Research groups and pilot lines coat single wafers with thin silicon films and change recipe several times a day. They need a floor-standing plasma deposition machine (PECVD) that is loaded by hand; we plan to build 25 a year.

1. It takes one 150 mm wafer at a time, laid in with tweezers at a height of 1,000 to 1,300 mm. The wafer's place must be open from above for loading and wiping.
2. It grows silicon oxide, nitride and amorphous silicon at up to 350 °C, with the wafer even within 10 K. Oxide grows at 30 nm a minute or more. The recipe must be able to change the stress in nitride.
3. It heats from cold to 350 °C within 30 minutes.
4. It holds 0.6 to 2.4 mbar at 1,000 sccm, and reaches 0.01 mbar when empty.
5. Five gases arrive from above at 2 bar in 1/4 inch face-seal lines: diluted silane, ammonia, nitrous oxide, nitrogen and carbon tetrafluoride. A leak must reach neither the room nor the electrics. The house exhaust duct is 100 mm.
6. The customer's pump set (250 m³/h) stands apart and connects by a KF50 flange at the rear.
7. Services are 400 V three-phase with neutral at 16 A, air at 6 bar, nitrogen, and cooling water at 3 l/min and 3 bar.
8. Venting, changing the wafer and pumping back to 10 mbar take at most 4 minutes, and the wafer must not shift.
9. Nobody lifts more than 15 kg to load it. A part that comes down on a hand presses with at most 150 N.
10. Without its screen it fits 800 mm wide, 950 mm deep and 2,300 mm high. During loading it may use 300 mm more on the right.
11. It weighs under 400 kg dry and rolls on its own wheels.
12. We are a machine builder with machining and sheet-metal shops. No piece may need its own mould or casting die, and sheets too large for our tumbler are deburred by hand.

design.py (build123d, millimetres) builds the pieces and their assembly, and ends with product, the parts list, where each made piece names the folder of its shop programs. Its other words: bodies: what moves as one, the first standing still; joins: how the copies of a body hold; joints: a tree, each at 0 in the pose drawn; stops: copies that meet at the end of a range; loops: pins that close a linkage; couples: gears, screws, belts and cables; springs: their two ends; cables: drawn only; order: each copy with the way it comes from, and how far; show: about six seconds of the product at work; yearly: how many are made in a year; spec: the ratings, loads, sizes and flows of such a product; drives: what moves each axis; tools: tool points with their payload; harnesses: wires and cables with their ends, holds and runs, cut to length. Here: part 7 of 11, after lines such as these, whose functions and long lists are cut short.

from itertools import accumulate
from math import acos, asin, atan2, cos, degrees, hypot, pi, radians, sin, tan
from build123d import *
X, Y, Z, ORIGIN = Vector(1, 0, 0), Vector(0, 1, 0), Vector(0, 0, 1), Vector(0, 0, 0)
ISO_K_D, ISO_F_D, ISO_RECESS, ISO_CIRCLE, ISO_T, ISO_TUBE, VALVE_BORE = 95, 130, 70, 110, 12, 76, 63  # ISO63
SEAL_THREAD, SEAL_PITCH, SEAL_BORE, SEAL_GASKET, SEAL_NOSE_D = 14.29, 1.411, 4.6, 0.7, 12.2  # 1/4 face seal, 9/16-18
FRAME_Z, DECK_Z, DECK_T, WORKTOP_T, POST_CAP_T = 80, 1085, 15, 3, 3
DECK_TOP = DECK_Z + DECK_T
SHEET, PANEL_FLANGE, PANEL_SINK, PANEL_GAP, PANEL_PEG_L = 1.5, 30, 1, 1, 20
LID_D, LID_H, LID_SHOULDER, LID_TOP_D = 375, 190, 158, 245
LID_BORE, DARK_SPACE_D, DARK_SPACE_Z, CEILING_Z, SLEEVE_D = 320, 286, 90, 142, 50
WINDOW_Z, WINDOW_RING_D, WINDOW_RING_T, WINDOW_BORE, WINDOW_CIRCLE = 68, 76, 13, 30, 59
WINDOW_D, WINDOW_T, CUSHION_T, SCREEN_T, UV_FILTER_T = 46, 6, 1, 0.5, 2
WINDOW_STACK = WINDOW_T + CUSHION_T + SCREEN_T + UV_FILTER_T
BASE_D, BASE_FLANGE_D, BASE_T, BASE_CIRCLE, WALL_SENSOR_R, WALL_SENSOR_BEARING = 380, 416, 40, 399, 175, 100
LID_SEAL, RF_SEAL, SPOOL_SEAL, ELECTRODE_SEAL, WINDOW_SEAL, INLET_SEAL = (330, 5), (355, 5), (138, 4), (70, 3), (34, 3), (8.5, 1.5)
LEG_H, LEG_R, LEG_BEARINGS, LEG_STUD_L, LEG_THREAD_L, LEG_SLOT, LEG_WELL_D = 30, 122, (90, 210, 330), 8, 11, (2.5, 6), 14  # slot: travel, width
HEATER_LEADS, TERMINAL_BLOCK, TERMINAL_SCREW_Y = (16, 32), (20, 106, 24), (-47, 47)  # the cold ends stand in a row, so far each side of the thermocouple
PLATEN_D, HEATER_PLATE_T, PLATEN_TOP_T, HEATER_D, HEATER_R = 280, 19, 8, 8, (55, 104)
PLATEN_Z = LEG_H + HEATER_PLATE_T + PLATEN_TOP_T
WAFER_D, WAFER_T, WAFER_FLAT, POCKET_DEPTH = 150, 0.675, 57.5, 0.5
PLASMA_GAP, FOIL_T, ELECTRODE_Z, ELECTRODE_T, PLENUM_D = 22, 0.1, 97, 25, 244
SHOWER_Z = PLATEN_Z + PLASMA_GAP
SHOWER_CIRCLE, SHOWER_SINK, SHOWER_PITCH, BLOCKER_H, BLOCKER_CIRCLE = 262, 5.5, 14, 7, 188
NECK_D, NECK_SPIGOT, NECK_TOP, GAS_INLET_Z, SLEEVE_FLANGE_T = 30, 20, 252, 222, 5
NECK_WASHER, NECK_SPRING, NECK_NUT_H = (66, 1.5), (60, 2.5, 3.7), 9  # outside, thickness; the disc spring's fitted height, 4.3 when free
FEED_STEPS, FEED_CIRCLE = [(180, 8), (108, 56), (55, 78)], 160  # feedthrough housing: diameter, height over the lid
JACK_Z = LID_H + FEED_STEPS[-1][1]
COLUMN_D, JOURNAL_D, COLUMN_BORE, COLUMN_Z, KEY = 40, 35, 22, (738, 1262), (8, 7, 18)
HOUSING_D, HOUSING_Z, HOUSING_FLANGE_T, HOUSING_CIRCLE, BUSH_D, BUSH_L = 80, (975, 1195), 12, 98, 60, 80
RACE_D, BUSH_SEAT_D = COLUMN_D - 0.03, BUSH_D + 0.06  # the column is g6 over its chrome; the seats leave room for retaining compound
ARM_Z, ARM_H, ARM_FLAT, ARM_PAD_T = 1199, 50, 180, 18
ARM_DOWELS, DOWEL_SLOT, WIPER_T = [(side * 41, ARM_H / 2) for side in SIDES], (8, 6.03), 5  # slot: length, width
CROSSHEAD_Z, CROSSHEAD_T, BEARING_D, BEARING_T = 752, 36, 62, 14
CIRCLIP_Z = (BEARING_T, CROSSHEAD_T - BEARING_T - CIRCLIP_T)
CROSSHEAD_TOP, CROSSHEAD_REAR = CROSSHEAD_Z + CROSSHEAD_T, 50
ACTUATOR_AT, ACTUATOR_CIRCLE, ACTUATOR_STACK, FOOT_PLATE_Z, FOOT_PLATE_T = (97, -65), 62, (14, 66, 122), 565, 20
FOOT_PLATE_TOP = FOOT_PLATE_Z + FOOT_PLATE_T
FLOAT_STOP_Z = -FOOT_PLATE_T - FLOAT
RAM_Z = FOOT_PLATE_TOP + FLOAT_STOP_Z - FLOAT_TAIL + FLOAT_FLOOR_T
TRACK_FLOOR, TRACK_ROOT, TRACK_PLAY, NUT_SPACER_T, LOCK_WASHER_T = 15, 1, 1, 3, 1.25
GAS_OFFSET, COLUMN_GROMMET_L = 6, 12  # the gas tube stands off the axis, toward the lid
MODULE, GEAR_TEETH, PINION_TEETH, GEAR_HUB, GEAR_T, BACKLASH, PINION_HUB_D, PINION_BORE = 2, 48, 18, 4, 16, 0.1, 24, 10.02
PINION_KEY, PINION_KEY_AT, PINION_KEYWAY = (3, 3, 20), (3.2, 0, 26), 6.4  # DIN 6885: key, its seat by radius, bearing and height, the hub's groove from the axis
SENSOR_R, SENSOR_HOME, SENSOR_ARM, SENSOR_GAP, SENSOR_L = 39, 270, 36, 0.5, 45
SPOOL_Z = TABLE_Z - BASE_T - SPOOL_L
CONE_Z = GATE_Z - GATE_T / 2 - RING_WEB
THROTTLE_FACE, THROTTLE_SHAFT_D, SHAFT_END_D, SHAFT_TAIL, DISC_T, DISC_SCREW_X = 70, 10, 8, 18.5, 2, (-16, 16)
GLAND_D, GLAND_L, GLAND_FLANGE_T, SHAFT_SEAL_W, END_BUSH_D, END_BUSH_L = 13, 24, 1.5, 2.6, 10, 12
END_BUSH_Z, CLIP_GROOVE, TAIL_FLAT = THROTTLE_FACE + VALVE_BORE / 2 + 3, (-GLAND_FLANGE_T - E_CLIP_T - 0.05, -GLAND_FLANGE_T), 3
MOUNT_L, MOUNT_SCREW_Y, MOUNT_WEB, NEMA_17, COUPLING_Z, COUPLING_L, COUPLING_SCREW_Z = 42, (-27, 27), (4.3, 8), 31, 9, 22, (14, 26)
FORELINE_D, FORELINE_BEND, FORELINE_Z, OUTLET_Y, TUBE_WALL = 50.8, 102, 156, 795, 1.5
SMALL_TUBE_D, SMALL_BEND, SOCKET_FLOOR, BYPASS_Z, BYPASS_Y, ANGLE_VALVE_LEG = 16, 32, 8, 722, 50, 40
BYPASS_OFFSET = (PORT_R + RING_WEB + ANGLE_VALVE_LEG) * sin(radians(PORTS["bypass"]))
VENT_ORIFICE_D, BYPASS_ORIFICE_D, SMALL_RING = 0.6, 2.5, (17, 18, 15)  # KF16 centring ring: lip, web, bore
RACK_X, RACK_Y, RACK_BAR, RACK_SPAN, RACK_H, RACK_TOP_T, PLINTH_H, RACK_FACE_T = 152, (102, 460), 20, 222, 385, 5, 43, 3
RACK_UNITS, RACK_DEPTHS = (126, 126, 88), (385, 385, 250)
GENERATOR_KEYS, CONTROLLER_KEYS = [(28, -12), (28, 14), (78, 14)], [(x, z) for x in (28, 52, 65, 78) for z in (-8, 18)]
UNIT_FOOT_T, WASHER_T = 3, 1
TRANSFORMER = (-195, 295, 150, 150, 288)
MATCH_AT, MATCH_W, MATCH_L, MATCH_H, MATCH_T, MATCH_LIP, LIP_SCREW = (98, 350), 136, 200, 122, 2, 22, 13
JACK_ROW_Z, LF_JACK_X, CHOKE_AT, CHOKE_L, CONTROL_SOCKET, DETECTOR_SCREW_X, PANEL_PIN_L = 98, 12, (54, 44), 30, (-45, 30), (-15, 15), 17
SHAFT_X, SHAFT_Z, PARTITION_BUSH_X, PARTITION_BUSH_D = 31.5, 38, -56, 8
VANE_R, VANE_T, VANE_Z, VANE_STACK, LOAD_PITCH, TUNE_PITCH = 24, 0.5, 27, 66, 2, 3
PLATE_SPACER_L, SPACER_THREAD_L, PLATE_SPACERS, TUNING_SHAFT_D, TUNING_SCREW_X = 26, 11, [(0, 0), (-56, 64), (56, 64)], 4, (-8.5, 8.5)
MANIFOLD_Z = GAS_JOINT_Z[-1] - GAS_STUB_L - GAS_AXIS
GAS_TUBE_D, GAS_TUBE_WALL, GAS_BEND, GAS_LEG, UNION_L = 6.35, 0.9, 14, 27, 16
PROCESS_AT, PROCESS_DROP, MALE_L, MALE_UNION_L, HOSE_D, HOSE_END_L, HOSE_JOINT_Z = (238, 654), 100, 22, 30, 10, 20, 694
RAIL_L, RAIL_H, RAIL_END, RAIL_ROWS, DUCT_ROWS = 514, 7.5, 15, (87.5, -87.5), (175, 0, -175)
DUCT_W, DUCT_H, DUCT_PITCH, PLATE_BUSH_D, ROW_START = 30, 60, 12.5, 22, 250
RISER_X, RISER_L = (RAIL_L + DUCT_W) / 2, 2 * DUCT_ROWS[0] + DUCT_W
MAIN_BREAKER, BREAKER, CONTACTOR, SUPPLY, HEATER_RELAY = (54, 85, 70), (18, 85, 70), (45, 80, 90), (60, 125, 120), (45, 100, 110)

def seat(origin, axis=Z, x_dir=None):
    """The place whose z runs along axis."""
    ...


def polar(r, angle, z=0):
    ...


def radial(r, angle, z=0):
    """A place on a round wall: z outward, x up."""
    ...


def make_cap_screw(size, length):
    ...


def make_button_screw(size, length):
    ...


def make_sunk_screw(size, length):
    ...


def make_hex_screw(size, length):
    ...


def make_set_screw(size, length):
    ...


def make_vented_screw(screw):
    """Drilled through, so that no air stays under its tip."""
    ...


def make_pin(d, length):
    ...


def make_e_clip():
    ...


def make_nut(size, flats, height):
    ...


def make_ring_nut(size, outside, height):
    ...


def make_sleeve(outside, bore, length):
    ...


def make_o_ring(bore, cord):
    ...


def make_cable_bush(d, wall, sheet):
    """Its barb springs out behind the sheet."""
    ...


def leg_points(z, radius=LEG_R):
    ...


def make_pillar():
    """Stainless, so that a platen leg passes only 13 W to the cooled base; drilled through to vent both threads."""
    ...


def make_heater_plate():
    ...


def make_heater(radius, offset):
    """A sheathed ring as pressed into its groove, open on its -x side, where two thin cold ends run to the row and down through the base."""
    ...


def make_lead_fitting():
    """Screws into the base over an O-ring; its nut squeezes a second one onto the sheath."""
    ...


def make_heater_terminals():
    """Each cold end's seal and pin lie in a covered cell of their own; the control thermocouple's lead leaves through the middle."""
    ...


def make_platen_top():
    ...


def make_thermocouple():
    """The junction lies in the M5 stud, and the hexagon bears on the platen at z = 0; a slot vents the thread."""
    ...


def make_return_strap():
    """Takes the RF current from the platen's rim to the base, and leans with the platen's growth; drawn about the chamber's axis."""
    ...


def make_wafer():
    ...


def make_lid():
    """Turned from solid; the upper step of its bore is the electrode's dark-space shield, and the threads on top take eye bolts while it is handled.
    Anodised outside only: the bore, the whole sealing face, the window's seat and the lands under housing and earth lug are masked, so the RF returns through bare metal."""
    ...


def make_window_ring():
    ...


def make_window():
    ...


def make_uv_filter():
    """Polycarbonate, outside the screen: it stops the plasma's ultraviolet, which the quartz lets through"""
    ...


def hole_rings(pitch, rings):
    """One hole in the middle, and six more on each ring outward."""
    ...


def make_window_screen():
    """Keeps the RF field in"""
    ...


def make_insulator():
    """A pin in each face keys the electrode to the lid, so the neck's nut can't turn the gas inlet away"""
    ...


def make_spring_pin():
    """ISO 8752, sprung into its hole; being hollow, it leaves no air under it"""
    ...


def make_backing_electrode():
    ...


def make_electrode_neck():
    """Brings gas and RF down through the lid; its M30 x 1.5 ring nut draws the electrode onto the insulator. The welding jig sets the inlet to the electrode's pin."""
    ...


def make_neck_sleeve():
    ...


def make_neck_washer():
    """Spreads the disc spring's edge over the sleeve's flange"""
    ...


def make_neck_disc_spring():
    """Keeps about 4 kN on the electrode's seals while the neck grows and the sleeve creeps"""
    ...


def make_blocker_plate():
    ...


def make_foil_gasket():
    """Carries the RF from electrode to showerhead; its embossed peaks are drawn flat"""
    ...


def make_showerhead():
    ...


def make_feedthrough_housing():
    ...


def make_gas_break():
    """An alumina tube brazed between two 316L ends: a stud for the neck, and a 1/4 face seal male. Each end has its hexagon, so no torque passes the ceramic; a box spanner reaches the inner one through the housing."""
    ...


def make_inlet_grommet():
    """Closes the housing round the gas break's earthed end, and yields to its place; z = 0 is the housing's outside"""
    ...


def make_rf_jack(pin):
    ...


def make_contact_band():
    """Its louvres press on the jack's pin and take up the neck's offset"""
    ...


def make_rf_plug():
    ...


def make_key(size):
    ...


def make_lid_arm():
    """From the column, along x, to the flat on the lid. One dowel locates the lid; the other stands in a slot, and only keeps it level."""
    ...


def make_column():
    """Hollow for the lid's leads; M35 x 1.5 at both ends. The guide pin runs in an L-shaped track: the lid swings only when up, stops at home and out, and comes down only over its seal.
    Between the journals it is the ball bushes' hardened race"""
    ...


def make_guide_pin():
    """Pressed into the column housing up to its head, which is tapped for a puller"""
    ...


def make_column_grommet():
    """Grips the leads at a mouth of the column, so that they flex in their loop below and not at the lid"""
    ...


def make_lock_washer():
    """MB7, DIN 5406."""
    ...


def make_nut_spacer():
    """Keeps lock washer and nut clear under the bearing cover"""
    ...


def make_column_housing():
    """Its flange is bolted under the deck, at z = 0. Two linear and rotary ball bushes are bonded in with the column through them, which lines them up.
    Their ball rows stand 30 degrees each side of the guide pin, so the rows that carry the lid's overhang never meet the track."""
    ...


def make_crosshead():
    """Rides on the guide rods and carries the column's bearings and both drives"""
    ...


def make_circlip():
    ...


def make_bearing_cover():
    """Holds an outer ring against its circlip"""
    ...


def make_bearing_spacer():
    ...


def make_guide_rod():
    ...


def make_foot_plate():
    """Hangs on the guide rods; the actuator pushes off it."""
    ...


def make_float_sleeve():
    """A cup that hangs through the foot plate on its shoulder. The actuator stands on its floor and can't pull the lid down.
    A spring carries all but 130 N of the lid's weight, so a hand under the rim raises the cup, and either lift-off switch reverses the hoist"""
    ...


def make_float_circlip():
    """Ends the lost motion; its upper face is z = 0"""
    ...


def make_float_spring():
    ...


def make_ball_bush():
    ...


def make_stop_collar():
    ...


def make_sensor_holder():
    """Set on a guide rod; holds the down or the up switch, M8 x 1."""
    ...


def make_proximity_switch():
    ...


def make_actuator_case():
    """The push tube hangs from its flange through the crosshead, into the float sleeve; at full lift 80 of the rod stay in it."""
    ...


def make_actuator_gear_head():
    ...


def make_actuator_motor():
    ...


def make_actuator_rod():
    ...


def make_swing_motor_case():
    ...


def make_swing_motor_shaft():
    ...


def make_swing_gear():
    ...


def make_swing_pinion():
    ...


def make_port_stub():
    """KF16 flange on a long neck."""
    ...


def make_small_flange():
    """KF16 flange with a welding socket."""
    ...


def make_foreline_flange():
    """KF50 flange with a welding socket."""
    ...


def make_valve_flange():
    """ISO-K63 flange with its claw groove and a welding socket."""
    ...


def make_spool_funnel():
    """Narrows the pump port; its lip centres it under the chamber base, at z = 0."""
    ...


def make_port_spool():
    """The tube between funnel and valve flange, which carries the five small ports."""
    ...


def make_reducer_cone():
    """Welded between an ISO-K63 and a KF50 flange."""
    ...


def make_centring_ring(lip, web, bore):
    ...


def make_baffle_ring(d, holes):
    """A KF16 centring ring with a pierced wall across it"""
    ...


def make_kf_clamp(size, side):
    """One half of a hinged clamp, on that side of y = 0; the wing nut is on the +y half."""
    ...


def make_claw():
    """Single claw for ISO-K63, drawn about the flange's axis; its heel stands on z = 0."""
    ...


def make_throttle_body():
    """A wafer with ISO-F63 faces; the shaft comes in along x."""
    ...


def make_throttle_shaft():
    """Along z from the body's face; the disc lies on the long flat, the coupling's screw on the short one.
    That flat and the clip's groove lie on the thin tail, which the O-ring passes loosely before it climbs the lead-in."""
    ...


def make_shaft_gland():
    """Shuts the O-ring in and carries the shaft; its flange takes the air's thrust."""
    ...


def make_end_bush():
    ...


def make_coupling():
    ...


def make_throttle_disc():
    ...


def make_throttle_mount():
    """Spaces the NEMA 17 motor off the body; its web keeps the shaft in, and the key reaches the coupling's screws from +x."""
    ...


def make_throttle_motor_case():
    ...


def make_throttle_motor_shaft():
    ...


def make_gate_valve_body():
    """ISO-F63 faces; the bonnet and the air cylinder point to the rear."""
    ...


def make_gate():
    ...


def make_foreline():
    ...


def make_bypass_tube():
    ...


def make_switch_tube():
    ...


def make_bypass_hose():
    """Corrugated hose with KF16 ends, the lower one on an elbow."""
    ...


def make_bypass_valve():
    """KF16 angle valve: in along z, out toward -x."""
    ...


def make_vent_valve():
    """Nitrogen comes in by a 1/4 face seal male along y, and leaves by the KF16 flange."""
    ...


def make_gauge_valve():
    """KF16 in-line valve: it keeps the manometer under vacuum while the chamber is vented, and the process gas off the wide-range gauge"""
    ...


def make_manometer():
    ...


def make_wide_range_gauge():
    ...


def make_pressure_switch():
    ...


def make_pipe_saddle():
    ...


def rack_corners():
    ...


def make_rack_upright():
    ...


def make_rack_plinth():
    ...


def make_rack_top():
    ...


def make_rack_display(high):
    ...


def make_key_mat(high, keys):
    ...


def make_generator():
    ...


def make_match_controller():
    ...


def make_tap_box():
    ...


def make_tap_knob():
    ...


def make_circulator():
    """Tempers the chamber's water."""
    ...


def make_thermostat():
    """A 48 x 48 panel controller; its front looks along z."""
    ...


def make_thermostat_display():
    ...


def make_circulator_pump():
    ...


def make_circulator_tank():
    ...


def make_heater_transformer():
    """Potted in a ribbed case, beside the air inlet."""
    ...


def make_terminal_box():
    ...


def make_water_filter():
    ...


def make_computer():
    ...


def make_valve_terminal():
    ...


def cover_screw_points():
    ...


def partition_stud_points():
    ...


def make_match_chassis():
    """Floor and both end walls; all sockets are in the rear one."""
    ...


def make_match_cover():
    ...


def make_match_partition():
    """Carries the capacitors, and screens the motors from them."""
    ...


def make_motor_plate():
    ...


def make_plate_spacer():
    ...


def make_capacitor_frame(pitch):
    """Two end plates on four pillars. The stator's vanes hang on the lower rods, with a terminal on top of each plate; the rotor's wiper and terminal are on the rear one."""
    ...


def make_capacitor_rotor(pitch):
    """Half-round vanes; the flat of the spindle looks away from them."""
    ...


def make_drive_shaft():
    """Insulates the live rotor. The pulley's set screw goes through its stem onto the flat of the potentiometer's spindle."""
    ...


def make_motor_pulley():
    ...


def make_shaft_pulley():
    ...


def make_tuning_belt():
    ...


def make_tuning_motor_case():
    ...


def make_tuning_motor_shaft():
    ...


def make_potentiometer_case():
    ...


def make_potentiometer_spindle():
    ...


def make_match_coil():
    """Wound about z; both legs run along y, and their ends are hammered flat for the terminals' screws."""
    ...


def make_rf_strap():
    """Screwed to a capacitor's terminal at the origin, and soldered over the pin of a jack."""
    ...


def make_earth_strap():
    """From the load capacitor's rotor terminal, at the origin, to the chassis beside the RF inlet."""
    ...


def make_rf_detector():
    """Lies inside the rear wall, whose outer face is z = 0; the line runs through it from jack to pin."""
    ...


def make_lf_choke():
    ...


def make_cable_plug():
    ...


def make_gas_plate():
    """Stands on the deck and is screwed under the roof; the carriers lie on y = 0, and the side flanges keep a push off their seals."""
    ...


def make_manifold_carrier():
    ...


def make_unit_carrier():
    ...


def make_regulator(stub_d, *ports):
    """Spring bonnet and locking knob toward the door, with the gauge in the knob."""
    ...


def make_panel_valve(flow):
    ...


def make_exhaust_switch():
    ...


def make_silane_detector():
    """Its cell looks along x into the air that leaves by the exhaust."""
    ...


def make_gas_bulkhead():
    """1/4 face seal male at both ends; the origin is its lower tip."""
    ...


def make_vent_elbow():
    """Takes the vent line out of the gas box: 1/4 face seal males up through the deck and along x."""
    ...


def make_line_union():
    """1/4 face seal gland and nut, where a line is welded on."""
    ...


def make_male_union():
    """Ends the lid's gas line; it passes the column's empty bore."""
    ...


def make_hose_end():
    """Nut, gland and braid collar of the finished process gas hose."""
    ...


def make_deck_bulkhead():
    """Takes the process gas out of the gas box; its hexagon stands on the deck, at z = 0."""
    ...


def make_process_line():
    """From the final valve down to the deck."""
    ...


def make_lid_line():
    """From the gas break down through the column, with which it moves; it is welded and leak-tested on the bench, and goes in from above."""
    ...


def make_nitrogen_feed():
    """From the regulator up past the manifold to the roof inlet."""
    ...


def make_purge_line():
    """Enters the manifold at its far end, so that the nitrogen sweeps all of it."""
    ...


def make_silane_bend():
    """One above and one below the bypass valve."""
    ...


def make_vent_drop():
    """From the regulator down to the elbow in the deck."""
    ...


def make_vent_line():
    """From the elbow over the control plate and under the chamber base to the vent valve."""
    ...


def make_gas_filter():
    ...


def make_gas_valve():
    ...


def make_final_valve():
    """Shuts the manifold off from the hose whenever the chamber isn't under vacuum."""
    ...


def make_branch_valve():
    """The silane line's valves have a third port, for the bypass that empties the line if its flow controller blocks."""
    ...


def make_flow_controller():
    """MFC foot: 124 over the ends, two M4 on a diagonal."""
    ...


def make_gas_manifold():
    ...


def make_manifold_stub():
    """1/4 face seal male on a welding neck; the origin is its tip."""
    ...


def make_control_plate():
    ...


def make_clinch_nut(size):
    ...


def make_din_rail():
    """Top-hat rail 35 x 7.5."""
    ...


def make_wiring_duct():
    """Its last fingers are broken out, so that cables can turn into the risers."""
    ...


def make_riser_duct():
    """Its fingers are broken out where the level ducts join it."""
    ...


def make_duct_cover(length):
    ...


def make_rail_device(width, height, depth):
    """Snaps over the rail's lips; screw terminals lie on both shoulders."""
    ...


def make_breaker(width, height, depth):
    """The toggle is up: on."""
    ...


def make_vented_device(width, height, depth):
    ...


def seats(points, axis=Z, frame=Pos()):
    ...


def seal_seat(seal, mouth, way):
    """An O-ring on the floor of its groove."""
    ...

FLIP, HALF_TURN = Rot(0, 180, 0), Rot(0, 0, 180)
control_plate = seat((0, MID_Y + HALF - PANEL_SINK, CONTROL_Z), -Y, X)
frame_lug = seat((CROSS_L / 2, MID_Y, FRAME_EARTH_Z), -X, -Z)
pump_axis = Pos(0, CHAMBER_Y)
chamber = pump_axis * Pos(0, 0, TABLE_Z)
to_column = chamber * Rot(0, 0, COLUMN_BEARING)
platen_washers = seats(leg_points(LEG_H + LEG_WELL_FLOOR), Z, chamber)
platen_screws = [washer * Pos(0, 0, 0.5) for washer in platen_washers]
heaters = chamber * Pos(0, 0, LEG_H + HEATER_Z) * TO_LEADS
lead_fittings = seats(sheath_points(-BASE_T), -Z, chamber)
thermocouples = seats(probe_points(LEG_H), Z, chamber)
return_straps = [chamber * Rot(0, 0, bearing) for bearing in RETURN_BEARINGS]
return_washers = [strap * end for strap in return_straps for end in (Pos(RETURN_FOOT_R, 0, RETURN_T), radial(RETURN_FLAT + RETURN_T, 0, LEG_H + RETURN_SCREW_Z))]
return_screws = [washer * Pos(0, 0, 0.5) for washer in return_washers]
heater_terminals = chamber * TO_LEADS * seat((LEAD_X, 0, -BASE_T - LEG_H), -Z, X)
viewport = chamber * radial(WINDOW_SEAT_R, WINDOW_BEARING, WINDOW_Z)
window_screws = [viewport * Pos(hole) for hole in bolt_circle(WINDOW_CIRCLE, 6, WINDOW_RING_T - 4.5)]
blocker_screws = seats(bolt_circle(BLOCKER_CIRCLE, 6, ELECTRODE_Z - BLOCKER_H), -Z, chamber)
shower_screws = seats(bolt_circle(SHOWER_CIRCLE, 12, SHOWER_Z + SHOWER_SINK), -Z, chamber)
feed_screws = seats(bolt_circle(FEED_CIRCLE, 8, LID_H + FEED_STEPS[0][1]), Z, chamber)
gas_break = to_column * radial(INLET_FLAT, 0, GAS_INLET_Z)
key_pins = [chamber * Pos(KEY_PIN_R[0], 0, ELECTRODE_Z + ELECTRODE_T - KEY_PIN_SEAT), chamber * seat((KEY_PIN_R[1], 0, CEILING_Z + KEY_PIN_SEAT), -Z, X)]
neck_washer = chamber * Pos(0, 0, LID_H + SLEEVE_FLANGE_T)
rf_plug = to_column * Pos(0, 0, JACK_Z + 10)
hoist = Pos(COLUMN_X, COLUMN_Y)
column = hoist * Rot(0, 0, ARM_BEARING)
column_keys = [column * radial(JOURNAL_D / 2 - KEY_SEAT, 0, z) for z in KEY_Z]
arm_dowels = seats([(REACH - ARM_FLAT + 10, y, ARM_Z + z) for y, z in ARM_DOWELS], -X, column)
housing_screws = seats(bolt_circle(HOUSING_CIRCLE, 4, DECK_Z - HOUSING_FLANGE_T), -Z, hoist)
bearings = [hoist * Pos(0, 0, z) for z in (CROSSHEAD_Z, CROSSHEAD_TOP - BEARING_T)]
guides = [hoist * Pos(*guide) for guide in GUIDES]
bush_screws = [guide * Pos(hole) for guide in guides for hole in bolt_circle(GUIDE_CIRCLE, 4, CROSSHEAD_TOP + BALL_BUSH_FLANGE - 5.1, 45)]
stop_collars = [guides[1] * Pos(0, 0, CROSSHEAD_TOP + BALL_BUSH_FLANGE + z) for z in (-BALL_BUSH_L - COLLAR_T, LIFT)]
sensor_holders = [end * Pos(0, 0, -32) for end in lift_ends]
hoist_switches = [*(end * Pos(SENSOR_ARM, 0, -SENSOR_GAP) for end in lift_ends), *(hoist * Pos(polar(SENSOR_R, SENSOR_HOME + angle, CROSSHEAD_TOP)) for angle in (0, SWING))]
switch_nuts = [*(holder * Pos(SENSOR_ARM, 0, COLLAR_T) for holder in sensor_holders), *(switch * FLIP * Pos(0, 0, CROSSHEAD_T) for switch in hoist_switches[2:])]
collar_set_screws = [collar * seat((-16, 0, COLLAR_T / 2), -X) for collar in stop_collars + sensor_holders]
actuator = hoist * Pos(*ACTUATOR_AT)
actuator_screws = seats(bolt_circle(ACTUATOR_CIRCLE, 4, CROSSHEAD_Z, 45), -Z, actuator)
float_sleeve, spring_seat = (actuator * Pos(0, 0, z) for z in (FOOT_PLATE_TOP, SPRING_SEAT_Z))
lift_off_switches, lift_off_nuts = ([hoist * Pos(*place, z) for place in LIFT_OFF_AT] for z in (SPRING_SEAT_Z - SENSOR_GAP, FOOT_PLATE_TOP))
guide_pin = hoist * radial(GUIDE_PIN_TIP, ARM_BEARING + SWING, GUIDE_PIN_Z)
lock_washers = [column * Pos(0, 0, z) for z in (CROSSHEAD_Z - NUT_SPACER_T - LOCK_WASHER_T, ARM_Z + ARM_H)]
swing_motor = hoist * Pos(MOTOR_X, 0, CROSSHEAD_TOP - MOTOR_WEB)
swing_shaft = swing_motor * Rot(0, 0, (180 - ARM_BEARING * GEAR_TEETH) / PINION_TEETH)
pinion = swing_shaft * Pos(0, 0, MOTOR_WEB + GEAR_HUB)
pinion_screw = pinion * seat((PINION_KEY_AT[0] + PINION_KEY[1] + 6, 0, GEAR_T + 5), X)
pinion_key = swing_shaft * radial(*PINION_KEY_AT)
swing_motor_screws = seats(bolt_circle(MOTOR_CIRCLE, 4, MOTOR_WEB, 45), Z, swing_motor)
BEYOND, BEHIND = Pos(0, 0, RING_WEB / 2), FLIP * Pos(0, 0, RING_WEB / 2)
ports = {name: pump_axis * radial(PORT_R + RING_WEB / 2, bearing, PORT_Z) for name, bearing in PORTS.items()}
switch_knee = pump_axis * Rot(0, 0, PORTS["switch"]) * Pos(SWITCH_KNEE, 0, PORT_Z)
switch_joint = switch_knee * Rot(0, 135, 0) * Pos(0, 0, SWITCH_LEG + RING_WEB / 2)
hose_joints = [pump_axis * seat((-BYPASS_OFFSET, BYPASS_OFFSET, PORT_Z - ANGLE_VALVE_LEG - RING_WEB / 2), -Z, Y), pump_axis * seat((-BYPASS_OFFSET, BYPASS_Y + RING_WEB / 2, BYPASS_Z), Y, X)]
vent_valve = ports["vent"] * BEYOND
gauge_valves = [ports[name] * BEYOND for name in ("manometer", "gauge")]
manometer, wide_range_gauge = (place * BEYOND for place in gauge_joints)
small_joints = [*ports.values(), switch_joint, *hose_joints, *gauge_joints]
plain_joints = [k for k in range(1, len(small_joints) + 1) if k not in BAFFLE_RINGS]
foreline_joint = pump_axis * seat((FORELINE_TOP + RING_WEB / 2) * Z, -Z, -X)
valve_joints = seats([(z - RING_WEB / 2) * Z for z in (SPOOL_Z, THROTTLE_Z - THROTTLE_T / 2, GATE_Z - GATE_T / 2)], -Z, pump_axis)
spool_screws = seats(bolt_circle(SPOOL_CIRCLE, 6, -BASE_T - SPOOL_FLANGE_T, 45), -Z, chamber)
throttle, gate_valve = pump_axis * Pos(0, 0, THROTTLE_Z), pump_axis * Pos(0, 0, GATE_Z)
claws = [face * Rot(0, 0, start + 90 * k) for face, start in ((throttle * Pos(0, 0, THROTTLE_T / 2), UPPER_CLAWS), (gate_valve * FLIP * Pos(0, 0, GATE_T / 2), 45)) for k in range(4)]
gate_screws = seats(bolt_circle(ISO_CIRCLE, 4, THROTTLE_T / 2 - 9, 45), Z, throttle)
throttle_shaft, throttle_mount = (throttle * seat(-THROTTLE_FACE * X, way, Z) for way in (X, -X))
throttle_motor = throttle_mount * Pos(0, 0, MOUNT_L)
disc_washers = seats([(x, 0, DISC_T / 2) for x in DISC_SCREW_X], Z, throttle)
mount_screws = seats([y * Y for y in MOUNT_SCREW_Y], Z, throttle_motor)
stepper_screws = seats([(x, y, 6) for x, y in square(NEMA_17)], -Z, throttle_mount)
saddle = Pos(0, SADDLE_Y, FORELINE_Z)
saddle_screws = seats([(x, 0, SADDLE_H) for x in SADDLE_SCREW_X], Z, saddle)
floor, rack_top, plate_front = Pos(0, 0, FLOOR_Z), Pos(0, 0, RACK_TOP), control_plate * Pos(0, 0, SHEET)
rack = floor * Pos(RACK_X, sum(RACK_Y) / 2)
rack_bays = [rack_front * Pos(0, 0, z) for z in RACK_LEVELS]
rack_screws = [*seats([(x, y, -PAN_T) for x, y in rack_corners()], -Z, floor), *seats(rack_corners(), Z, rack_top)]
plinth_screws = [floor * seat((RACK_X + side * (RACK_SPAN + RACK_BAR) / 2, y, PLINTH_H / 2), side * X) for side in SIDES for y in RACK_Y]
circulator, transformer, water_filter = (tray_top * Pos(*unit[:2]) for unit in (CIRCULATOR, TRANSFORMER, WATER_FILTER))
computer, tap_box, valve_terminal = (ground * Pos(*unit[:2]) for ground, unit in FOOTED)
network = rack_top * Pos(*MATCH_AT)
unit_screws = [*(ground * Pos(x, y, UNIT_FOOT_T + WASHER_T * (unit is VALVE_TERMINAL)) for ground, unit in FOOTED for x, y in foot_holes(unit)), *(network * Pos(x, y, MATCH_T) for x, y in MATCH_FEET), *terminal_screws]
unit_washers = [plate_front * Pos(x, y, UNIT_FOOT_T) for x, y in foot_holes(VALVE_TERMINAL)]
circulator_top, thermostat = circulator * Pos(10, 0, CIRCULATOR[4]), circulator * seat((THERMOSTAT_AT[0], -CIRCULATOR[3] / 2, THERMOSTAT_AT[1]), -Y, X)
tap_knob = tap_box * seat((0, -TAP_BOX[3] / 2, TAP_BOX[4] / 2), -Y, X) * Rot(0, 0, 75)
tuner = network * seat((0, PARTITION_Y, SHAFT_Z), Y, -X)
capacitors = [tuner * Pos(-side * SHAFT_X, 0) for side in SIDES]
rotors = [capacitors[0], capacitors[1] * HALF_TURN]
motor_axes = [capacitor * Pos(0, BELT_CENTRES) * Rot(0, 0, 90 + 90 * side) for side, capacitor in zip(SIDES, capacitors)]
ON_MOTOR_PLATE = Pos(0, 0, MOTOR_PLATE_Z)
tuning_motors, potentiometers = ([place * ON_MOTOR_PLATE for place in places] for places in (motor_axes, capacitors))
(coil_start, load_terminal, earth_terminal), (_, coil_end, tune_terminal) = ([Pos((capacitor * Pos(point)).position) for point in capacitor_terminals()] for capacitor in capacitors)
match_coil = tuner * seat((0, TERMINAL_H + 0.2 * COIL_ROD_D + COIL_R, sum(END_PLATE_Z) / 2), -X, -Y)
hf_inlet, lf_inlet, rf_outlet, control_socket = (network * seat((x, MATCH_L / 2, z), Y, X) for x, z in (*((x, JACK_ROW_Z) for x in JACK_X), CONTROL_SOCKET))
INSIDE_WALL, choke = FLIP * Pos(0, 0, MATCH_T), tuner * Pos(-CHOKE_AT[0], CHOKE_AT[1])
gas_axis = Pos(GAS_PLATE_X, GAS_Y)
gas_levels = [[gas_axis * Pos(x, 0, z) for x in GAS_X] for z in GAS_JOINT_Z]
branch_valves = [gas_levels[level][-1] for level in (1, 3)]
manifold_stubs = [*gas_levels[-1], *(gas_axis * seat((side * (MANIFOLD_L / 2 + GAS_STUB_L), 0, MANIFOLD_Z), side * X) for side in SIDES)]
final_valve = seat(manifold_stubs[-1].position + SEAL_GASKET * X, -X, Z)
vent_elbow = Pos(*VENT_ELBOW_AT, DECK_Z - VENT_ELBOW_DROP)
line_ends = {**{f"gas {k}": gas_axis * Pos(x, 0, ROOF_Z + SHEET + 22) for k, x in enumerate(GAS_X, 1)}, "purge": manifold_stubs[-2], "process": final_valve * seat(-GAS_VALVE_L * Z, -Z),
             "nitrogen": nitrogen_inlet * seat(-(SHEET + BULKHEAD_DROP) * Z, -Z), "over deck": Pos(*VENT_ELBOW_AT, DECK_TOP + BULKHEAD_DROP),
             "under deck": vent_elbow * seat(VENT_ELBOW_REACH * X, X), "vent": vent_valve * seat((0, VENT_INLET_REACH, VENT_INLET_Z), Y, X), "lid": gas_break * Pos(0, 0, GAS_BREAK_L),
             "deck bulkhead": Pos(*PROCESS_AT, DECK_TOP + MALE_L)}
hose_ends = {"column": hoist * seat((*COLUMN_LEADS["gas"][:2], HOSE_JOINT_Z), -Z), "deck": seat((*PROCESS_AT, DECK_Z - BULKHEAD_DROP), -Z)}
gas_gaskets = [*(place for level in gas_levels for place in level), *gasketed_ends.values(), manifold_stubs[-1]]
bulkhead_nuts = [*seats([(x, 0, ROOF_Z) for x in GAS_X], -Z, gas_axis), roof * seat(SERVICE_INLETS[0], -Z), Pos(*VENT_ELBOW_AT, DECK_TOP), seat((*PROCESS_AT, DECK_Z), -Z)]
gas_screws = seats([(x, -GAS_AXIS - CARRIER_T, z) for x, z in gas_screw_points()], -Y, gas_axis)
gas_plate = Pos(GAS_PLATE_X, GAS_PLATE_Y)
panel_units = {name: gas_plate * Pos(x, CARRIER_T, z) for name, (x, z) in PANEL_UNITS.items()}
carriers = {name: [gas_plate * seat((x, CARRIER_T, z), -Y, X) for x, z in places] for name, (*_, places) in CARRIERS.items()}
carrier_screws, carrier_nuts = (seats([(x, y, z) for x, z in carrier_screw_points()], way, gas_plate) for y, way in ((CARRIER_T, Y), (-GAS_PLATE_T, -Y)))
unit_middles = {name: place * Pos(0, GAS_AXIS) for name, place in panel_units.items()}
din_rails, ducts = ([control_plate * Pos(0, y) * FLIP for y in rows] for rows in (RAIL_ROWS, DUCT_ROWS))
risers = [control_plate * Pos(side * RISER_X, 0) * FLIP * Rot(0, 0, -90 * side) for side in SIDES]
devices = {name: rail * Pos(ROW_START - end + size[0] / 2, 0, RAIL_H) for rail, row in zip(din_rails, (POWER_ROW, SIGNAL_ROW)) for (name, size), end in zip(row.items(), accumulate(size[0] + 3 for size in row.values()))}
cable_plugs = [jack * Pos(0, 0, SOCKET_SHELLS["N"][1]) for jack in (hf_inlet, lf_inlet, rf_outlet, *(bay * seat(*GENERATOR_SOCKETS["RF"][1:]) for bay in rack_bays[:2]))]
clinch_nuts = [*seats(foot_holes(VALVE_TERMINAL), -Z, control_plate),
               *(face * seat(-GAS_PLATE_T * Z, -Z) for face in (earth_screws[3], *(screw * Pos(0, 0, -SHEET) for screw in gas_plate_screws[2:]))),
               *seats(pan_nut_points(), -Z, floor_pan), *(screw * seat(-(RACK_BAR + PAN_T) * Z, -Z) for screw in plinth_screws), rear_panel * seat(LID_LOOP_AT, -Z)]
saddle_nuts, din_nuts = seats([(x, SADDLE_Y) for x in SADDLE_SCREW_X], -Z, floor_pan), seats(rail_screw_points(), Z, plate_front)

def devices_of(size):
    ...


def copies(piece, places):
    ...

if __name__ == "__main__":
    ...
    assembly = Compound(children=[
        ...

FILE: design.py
        *copies(make_pillar(), [*seats(leg_points(0), Z, chamber), *(heater_terminals * Pos(0, y, -LEG_H) for y in TERMINAL_SCREW_Y)]),  # Pillar
        *copies(make_sleeve(10, 5.3, 0.5), platen_washers + return_washers),  # Platen washer
        chamber * Pos(0, 0, LEG_H) * make_heater_plate(),  # Heater plate-1
        heaters * make_heater(HEATER_R[0], HEATER_LEADS[0]),  # Inner heater-1
        heaters * make_heater(HEATER_R[1], HEATER_LEADS[1]),  # Outer heater-1
        chamber * Pos(0, 0, PLATEN_Z - PLATEN_TOP_T) * make_platen_top(),  # Platen top-1
        *copies(make_lead_fitting(), lead_fittings),  # Lead fitting
        heater_terminals * make_heater_terminals(),  # Terminal block-1
        *copies(make_thermocouple(), thermocouples),  # Thermocouple
        *copies(make_return_strap(), return_straps),  # Return strap
        chamber * Pos(0, 0, PLATEN_Z - POCKET_DEPTH) * make_wafer(),  # Wafer-1

        chamber * make_lid(),  # Lid-1
        viewport * seal_seat(WINDOW_SEAL, ORIGIN, -Z) * make_o_ring(*WINDOW_SEAL),  # Window O-ring-1
        viewport * make_window(),  # Window-1
        viewport * Pos(0, 0, WINDOW_T) * make_sleeve(WINDOW_D, WINDOW_BORE + 2, CUSHION_T),  # Window gasket-1
        viewport * Pos(0, 0, WINDOW_T + CUSHION_T) * make_window_screen(),  # Window screen-1
        viewport * Pos(0, 0, WINDOW_STACK - UV_FILTER_T) * make_uv_filter(),  # UV filter-1
        viewport * make_window_ring(),  # Window ring-1
        *copies(make_cap_screw(4, 16), window_screws),  # Window screw
        chamber * Pos(0, 0, ELECTRODE_Z + ELECTRODE_T) * make_insulator(),  # Insulator-1
        *copies(make_spring_pin(), key_pins),  # Insulator pin
        *copies(make_o_ring(*ELECTRODE_SEAL), [chamber * seal_seat(ELECTRODE_SEAL, z * Z, way) for z, way in ((CEILING_Z, Z), (ELECTRODE_Z + ELECTRODE_T, -Z))]),  # Insulator O-ring
        chamber * Pos(0, 0, ELECTRODE_Z) * make_backing_electrode(),  # Backing electrode-1
        to_column * Pos(0, 0, ELECTRODE_Z) * make_electrode_neck(),  # Electrode neck-1
        chamber * Pos(0, 0, LID_H) * make_neck_sleeve(),  # Neck sleeve-1
        neck_washer * make_neck_washer(),  # Neck washer-1
        neck_washer * Pos(0, 0, NECK_WASHER[1]) * make_neck_disc_spring(),  # Neck disc spring-1
        neck_washer * Pos(0, 0, NECK_WASHER[1] + NECK_SPRING[2]) * make_ring_nut(NECK_D, 45, NECK_NUT_H),  # Neck nut-1
        chamber * Pos(0, 0, ELECTRODE_Z - BLOCKER_H) * make_blocker_plate(),  # Blocker plate-1
        *copies(make_vented_screw(make_cap_screw(4, 16)), blocker_screws),  # Blocker screw
        chamber * Pos(0, 0, ELECTRODE_Z - FOIL_T) * make_foil_gasket(),  # Foil gasket-1
        chamber * Pos(0, 0, SHOWER_Z) * make_showerhead(),  # Showerhead-1
        *copies(make_vented_screw(make_cap_screw(5, 20)), shower_screws + platen_screws + return_screws),  # Showerhead screw
        chamber * Pos(0, 0, LID_H) * make_feedthrough_housing(),  # Feedthrough housing-1
        *copies(make_sunk_screw(6, 20), feed_screws),  # Feedthrough screw
        gas_break * make_gas_break(),  # Gas break-1
        to_column * radial(FEED_STEPS[1][0] / 2, 0, GAS_INLET_Z) * make_inlet_grommet(),  # Inlet grommet-1
        *copies(make_o_ring(*INLET_SEAL), [fitting * seal_seat(INLET_SEAL, ORIGIN, Z) for fitting in (gas_break, *lead_fittings)]),  # Inlet O-ring
        chamber * Pos(0, 0, JACK_Z) * make_rf_jack(JACK_Z - NECK_TOP + 9),  # RF jack-1
        chamber * seat(NECK_TOP * Z, -Z) * make_contact_band(),  # Contact band-1
        rf_plug * make_rf_plug(),  # RF plug-1

        column * Pos(0, 0, ARM_Z) * make_lid_arm(),  # Lid arm-1
        *copies(make_pin(6, 24), arm_dowels),  # Arm dowel
        column * Pos(0, 0, COLUMN_Z[0]) * make_column(),  # Column-1

        *copies(make_key(KEY), column_keys),  # Column key
        hoist * Pos(0, 0, CROSSHEAD_Z - NUT_SPACER_T) * make_nut_spacer(),  # Nut spacer-1
        *copies(make_lock_washer(), lock_washers),  # Lock washer
        *copies(make_ring_nut(JOURNAL_D, 52, 8), [lock_washers[0] * FLIP, lock_washers[1] * Pos(0, 0, LOCK_WASHER_T)]),  # Column nut
        *copies(make_column_grommet(), [hoist * Pos(0, 0, z) for z in (COLUMN_Z[0], COLUMN_Z[1] - COLUMN_GROMMET_L)]),  # Column grommet
        guide_pin * make_guide_pin(),  # Guide pin-1
        hoist * Pos(0, 0, DECK_Z) * make_column_housing(),  # Column housing-1
        *copies(make_cap_screw(8, 25), housing_screws),  # Housing screw
        *copies(make_sleeve(BUSH_D, COLUMN_D + 0.01, BUSH_L), [hoist * Pos(0, 0, z) for z in (HOUSING_Z[0], HOUSING_Z[1] - WIPER_T - BUSH_L)]),  # Column bush
        hoist * Pos(0, 0, HOUSING_Z[1] - WIPER_T) * make_sleeve(BUSH_SEAT_D + 0.1, COLUMN_D - 0.5, WIPER_T),  # Column wiper-1
        hoist * Pos(0, 0, CROSSHEAD_Z) * make_crosshead(),  # Crosshead-1
        *copies(make_circlip(), [hoist * Pos(0, 0, CROSSHEAD_Z + z) for z in CIRCLIP_Z]),  # Bearing circlip
        *copies(make_sleeve(BEARING_D, 44, BEARING_T), bearings),  # Bearing outer ring
        *copies(make_sleeve(43.6, JOURNAL_D, BEARING_T), bearings),  # Bearing inner ring
        bearings[0] * Pos(0, 0, BEARING_T) * make_bearing_spacer(),  # Bearing spacer-1
        *copies(make_bearing_cover(), [hoist * Pos(0, 0, z) for z in (CROSSHEAD_Z - SHEET, CROSSHEAD_TOP)]),  # Bearing cover
        *copies(make_guide_rod(), [guide * Pos(0, 0, FOOT_PLATE_TOP) for guide in guides]),  # Guide rod
        *copies(make_ball_bush(), [guide * Pos(0, 0, CROSSHEAD_TOP) for guide in guides]),  # Ball bush
        *copies(make_cap_screw(5, 12), bush_screws),  # Bush screw
        *copies(make_stop_collar(), stop_collars),  # Stop collar
        *copies(make_sensor_holder(), sensor_holders),  # Sensor holder
        *copies(make_proximity_switch(), [*hoist_switches, *lift_off_switches]),  # Hoist switch
        *copies(make_nut(8, 13, 4), [*switch_nuts, *lift_off_nuts]),  # Switch nut
        hoist * seat(polar(SENSOR_R, SENSOR_HOME, CROSSHEAD_TOP + GEAR_HUB), -Z) * make_hex_screw(4, 8),  # Target screw-1
        *copies(make_set_screw(6, 6), collar_set_screws),  # Collar set screw
        hoist * Pos(0, 0, FOOT_PLATE_Z) * make_foot_plate(),  # Foot plate-1
        float_sleeve * make_float_sleeve(),  # Float sleeve-1
        float_sleeve * make_float_spring(),  # Float spring-1
        float_sleeve * Pos(0, 0, FLOAT_STOP_Z) * make_float_circlip(),  # Float circlip-1
        actuator * Pos(0, 0, CROSSHEAD_TOP) * make_actuator_case(),  # Actuator case-1
        actuator * Pos(0, 0, CROSSHEAD_TOP) * make_actuator_gear_head(),  # Actuator gear head-1
        actuator * Pos(0, 0, CROSSHEAD_TOP) * make_actuator_motor(),  # Actuator motor-1
        actuator * Pos(0, 0, RAM_Z) * make_actuator_rod(),  # Actuator rod-1
        *copies(make_cap_screw(5, 45), actuator_screws),  # Actuator screw
        swing_motor * make_swing_motor_case(),  # Swing motor case-1
        swing_shaft * make_swing_motor_shaft(),  # Swing motor shaft-1
        *copies(make_sunk_screw(4, 16), swing_motor_screws),  # Swing motor screw
        pinion * make_swing_pinion(),  # Swing pinion-1
        pinion_key * make_key(PINION_KEY),  # Pinion key-1
        pinion_screw * make_set_screw(4, 6),  # Pinion set screw-1
        column * Pos(0, 0, CROSSHEAD_TOP) * make_swing_gear(),  # Swing gear-1

        pump_axis * Pos(0, 0, SPOOL_Z) * make_port_spool(),  # Port spool-1
        chamber * Pos(0, 0, -BASE_T) * make_spool_funnel(),  # Spool funnel-1
        *copies(make_valve_flange(), [valve_joints[0] * BEHIND, valve_joints[2] * BEYOND]),  # Valve flange
        *copies(make_port_stub(), [port * BEHIND for port in ports.values()]),  # Port stub
        chamber * seal_seat(SPOOL_SEAL, -BASE_T * Z, -Z) * make_o_ring(*SPOOL_SEAL),  # Spool O-ring-1
        *copies(make_cap_screw(6, 20), spool_screws),  # Spool screw
        *copies(make_centring_ring(*SMALL_RING), [small_joints[k - 1] for k in plain_joints]),  # KF16 ring
        ports["vent"] * make_baffle_ring(1.2, hole_rings(2.8, 2)),  # Vent diffuser-1
        hose_joints[0] * make_baffle_ring(BYPASS_ORIFICE_D, [ORIGIN]),  # Bypass orifice-1
        *copies(make_o_ring(18, 5), small_joints),  # KF16 O-ring
        *copies(make_kf_clamp(16, -1), small_joints),  # KF16 clamp
        *copies(make_kf_clamp(16, 1), small_joints),  # KF16 clamp jaw
        foreline_joint * make_centring_ring(52, 55, 49),  # KF50 ring-1
        foreline_joint * make_o_ring(55, 5),  # KF50 O-ring-1
        foreline_joint * make_kf_clamp(50, -1),  # KF50 clamp-1
        foreline_joint * make_kf_clamp(50, 1),  # KF50 clamp jaw-1
        *copies(make_centring_ring(ISO_RECESS - 0.3, 73, 66), valve_joints),  # ISO63 ring
        *copies(make_o_ring(73, 5.3), valve_joints),  # ISO63 O-ring
        *copies(make_claw(), claws),  # Claw
        *copies(make_gauge_valve(), gauge_valves),  # Gauge valve
        manometer * make_manometer(),  # Manometer-1
        ports["bypass"] * BEYOND * make_bypass_valve(),  # Bypass valve-1
        vent_valve * make_vent_valve(),  # Vent valve-1
        wide_range_gauge * make_wide_range_gauge(),  # Wide range gauge-1
        switch_knee * make_switch_tube(),  # Switch tube-1
        switch_joint * BEYOND * make_pressure_switch(),  # Pressure switch-1
        *copies(make_small_flange(), [ports["switch"] * BEYOND, switch_joint * BEHIND, hose_joints[1] * BEHIND]),  # Small flange
        throttle * make_throttle_body(),  # Throttle body-1
        throttle_shaft * make_throttle_shaft(),  # Throttle shaft-1
        throttle_shaft * Pos(0, 0, END_BUSH_Z) * make_end_bush(),  # End bush-1
        throttle_shaft * Pos(0, 0, GLAND_L + SHAFT_SEAL_W - 1) * make_o_ring(9.5, 2),  # Shaft O-ring-1
        throttle_shaft * make_shaft_gland(),  # Shaft gland-1
        throttle_mount * Pos(0, 0, GLAND_FLANGE_T + 0.05) * make_e_clip(),  # Shaft clip-1
        throttle_mount * Pos(0, 0, MOUNT_WEB[0] - 2) * make_sleeve(20, 10.5, 2),  # Thrust washer-1
        throttle_mount * Pos(0, 0, COUPLING_Z) * make_coupling(),  # Coupling-1
        throttle * Pos(0, 0, -DISC_T / 2) * make_throttle_disc(),  # Throttle disc-1
        *copies(make_sleeve(7, 3.2, 0.5), disc_washers),  # Disc washer
        throttle_mount * make_throttle_mount(),  # Throttle mount-1
        *copies(make_cap_screw(5, 50), mount_screws),  # Mount screw
        throttle_motor * make_throttle_motor_case(),  # Throttle motor case-1
        throttle_motor * make_throttle_motor_shaft(),  # Throttle motor shaft-1
        *copies(make_cap_screw(3, 40), stepper_screws),  # Stepper screw
        gate_valve * make_gate_valve_body(),  # Gate valve body-1
        gate_valve * make_gate(),  # Gate-1
        *copies(make_cap_screw(8, 30), gate_screws),  # Gate screw
        pump_axis * Pos(0, 0, CONE_Z) * FLIP * make_reducer_cone(),  # Reducer cone-1
        pump_axis * Pos(0, 0, FORELINE_Z) * make_foreline(),  # Foreline-1
        *copies(make_foreline_flange(), [foreline_joint * BEYOND, seat((0, OUTLET_Y, FORELINE_Z), -Y), foreline_joint * BEHIND]),  # Foreline flange
        pump_axis * Pos(0, 0, BYPASS_Z) * make_bypass_tube(),  # Bypass tube-1

        pump_axis * Pos(-BYPASS_OFFSET, BYPASS_OFFSET, BYPASS_Z) * make_bypass_hose(),  # Bypass hose-1
        *copies(make_pipe_saddle(), [saddle * FLIP, saddle]),  # Pipe saddle
        *copies(make_cap_screw(6, 75), saddle_screws),  # Saddle screw
        *copies(make_clinch_nut(6), saddle_nuts),  # Saddle nut

        *copies(make_rack_upright(), [floor * Pos(*corner) for corner in rack_corners()]),  # Rack upright
        rack * make_rack_plinth(),  # Rack plinth-1
        rack * Pos(0, 0, RACK_H) * make_rack_top(),  # Rack top-1
        *copies(make_button_screw(6, 12), rack_screws),  # Rack screw
        *copies(make_button_screw(5, 25), plinth_screws),  # Plinth screw
        rack_bays[0] * make_generator(),  # LF generator-1
        rack_bays[1] * make_generator(),  # HF generator-1
        rack_bays[2] * make_match_controller(),  # Match controller-1
        rack_bays[0] * make_rack_display(RACK_UNITS[0]),  # LF display-1
        rack_bays[1] * make_rack_display(RACK_UNITS[1]),  # HF display-1
        rack_bays[2] * make_rack_display(RACK_UNITS[2]),  # Match display-1
        rack_bays[0] * make_key_mat(RACK_UNITS[0], GENERATOR_KEYS),  # LF keys-1
        rack_bays[1] * make_key_mat(RACK_UNITS[1], GENERATOR_KEYS),  # HF keys-1
        rack_bays[2] * make_key_mat(RACK_UNITS[2], CONTROLLER_KEYS),  # Match keys-1
        tap_box * make_tap_box(),  # Tap box-1
        tap_knob * make_tap_knob(),  # Tap knob-1
        circulator * make_circulator(),  # Circulator-1
        circulator_top * make_circulator_pump(),  # Circulator pump-1
        circulator_top * make_circulator_tank(),  # Circulator tank-1
        thermostat * make_thermostat(),  # Thermostat-1
        thermostat * make_thermostat_display(),  # Thermostat display-1
        transformer * make_heater_transformer(),  # Heater transformer-1
        transformer * Pos(0, 0, TRANSFORMER[4]) * make_terminal_box(),  # Terminal box-1
        water_filter * make_water_filter(),  # Water filter-1
        computer * make_computer(),  # Computer-1
        valve_terminal * make_valve_terminal(),  # Valve terminal-1
        *copies(make_button_screw(5, 8), unit_screws),  # Unit screw
        *copies(make_sleeve(10, 5.3, WASHER_T), [*unit_washers, frame_lug]),  # Unit washer

        network * make_match_chassis(),  # Match chassis-1
        network * make_match_cover(),  # Match cover-1
        network * make_match_partition(),  # Match partition-1
        *copies(make_clinch_nut(4), seats([(x, y, MATCH_H - MATCH_T) for x, y in cover_screw_points()], -Z, network) + carrier_nuts),  # Cover nut
        *copies(make_pin(4, 10), seats(partition_stud_points(), Z, network)),  # Partition stud
        tuner * Pos(-PARTITION_BUSH_X, 0) * make_cable_bush(PARTITION_BUSH_D, 1, MATCH_T),  # Partition grommet-1
        capacitors[0] * make_capacitor_frame(LOAD_PITCH),  # Load capacitor-1
        rotors[0] * make_capacitor_rotor(LOAD_PITCH),  # Load rotor-1
        capacitors[1] * make_capacitor_frame(TUNE_PITCH),  # Tune capacitor-1
        rotors[1] * make_capacitor_rotor(TUNE_PITCH),  # Tune rotor-1
        *copies(make_drive_shaft(), rotors),  # Drive shaft
        *copies(make_shaft_pulley(), rotors),  # Shaft pulley
        *copies(make_tuning_belt(), capacitors),  # Tuning belt
        *copies(make_motor_pulley(), motor_axes),  # Motor pulley
        tuner * ON_MOTOR_PLATE * make_motor_plate(),  # Motor plate-1
        *copies(make_plate_spacer(), seats([(x, y, -MATCH_T) for x, y in PLATE_SPACERS], -Z, tuner)),  # Plate spacer
        *copies(make_tuning_motor_case(), tuning_motors),  # Tuning motor case
        *copies(make_tuning_motor_shaft(), tuning_motors),  # Tuning motor shaft
        *copies(make_potentiometer_case(), potentiometers),  # Potentiometer case
        *copies(make_potentiometer_spindle(), [rotor * ON_MOTOR_PLATE for rotor in rotors]),  # Potentiometer spindle
        *copies(make_nut(10, 14, 2.5), [place * Pos(0, 0, MATCH_T) for place in potentiometers]),  # Potentiometer nut
        match_coil * make_match_coil(),  # Match coil-1
        *copies(make_rf_strap(), [load_terminal, tune_terminal]),  # RF strap
        earth_terminal * make_earth_strap(),  # Earth strap-1
        hf_inlet * make_rf_detector(),  # RF detector-1
        *copies(make_rf_jack(PANEL_PIN_L), [lf_inlet, rf_outlet]),  # Panel jack
        *copies(make_nut(16, 20, 4), [jack * INSIDE_WALL for jack in (lf_inlet, rf_outlet)]),  # Jack nut
        *copies(make_cable_plug(), cable_plugs),  # Cable plug
        choke * make_lf_choke(),  # LF choke-1

        gas_plate * Pos(0, 0, DECK_TOP) * make_gas_plate(),  # Gas plate-1
        *copies(make_gas_bulkhead(), [level * Pos(0, 0, SEAL_GASKET) for level in gas_levels[0]]),  # Gas bulkhead
        *copies(make_nut(SEAL_THREAD, 19.05, 5), bulkhead_nuts),  # Bulkhead nut
        *copies(make_gas_filter(), gas_levels[0]),  # Gas filter
        *copies(make_gas_valve(), gas_levels[1][:-1] + gas_levels[3][:-1]),  # Gas valve
        *copies(make_branch_valve(), branch_valves),  # Branch valve
        final_valve * make_final_valve(),  # Final valve-1
        *copies(make_flow_controller(), gas_levels[2]),  # Flow controller
        *copies(make_sleeve(11.9, 5.6, SEAL_GASKET), gas_gaskets),  # Face seal gasket
        *copies(make_line_union(), [end * Pos(0, 0, SEAL_GASKET) for end in line_ends.values()]),  # Line union
        line_ends["vent"] * make_sleeve(11.9, VENT_ORIFICE_D, SEAL_GASKET),  # Vent orifice-1
        Pos(line_ends["process"].position) * make_process_line(),  # Process line-1
        Pos(*PROCESS_AT, DECK_TOP) * make_deck_bulkhead(),  # Deck bulkhead-1
        *copies(make_hose_end(), [end * Pos(0, 0, SEAL_GASKET) for end in hose_ends.values()]),  # Hose end
        hose_ends["column"] * FLIP * make_male_union(),  # Male union-1
        to_column * Pos(0, 0, GAS_INLET_Z) * make_lid_line(),  # Lid line-1
        gas_axis * Pos(0, 0, MANIFOLD_Z) * make_gas_manifold(),  # Gas manifold-1
        *copies(make_manifold_stub(), manifold_stubs),  # Manifold stub
        panel_units["nitrogen"] * make_regulator(GAS_TUBE_D, Z, -Z, -X),  # Nitrogen regulator-1
        panel_units["purge"] * make_panel_valve(X),  # Purge valve-1
        panel_units["bypass"] * make_panel_valve(Z),  # Silane bypass valve-1
        panel_units["air"] * make_regulator(12, Z, -Z),  # Air regulator-1
        panel_units["exhaust"] * make_exhaust_switch(),  # Exhaust switch-1
        panel_units["detector"] * make_silane_detector(),  # Silane detector-1
        unit_middles["nitrogen"] * make_nitrogen_feed(),  # Nitrogen feed-1
        unit_middles["purge"] * make_purge_line(),  # Purge line-1
        *copies(make_silane_bend(), [unit_middles["bypass"] * Rot(angle, 0, 0) for angle in (0, 180)]),  # Silane bend
        unit_middles["nitrogen"] * make_vent_drop(),  # Vent drop-1
        vent_elbow * make_vent_elbow(),  # Vent elbow-1
        vent_elbow * make_vent_line(),  # Vent line-1
        *copies(make_button_screw(4, 8), gas_screws + carrier_screws),  # Gas screw
        carriers["Manifold carrier"][0] * make_manifold_carrier(),  # Manifold carrier-1
        *copies(make_unit_carrier(), carriers["Unit carrier"]),  # Unit carrier

        control_plate * make_control_plate(),  # Control plate-1
        *copies(make_clinch_nut(5), clinch_nuts),  # Clinch nut
        *copies(make_din_rail(), din_rails),  # DIN rail
        *copies(make_wiring_duct(), ducts),  # Wiring duct
        *copies(make_riser_duct(), risers),  # Riser duct
        *copies(make_duct_cover(RAIL_L), [duct * Pos(0, 0, DUCT_H) for duct in ducts]),  # Duct cover

        *copies(make_duct_cover(RISER_L), [duct * Pos(0, 0, DUCT_H) for duct in risers]),  # Riser cover
        *copies(make_clinch_nut(3), din_nuts),  # DIN nut
        devices["main breaker"] * make_breaker(*MAIN_BREAKER),  # Main breaker-1
        *copies(make_breaker(*BREAKER), [devices[f"{name} breaker"] for name in ("supply", "HF", "LF")]),  # Branch breaker
        devices["heater breaker"] * make_breaker(*BREAKER),  # Transformer breaker-1
        devices["water breaker"] * make_breaker(*BREAKER),  # Residual current breaker-1
        *copies(make_rail_device(*CONTACTOR), devices_of(CONTACTOR)),  # Contactor
        devices["heater relay"] * make_vented_device(*HEATER_RELAY),  # Heater relay-1
        devices["supply"] * make_vented_device(*SUPPLY),  # Power supply-1
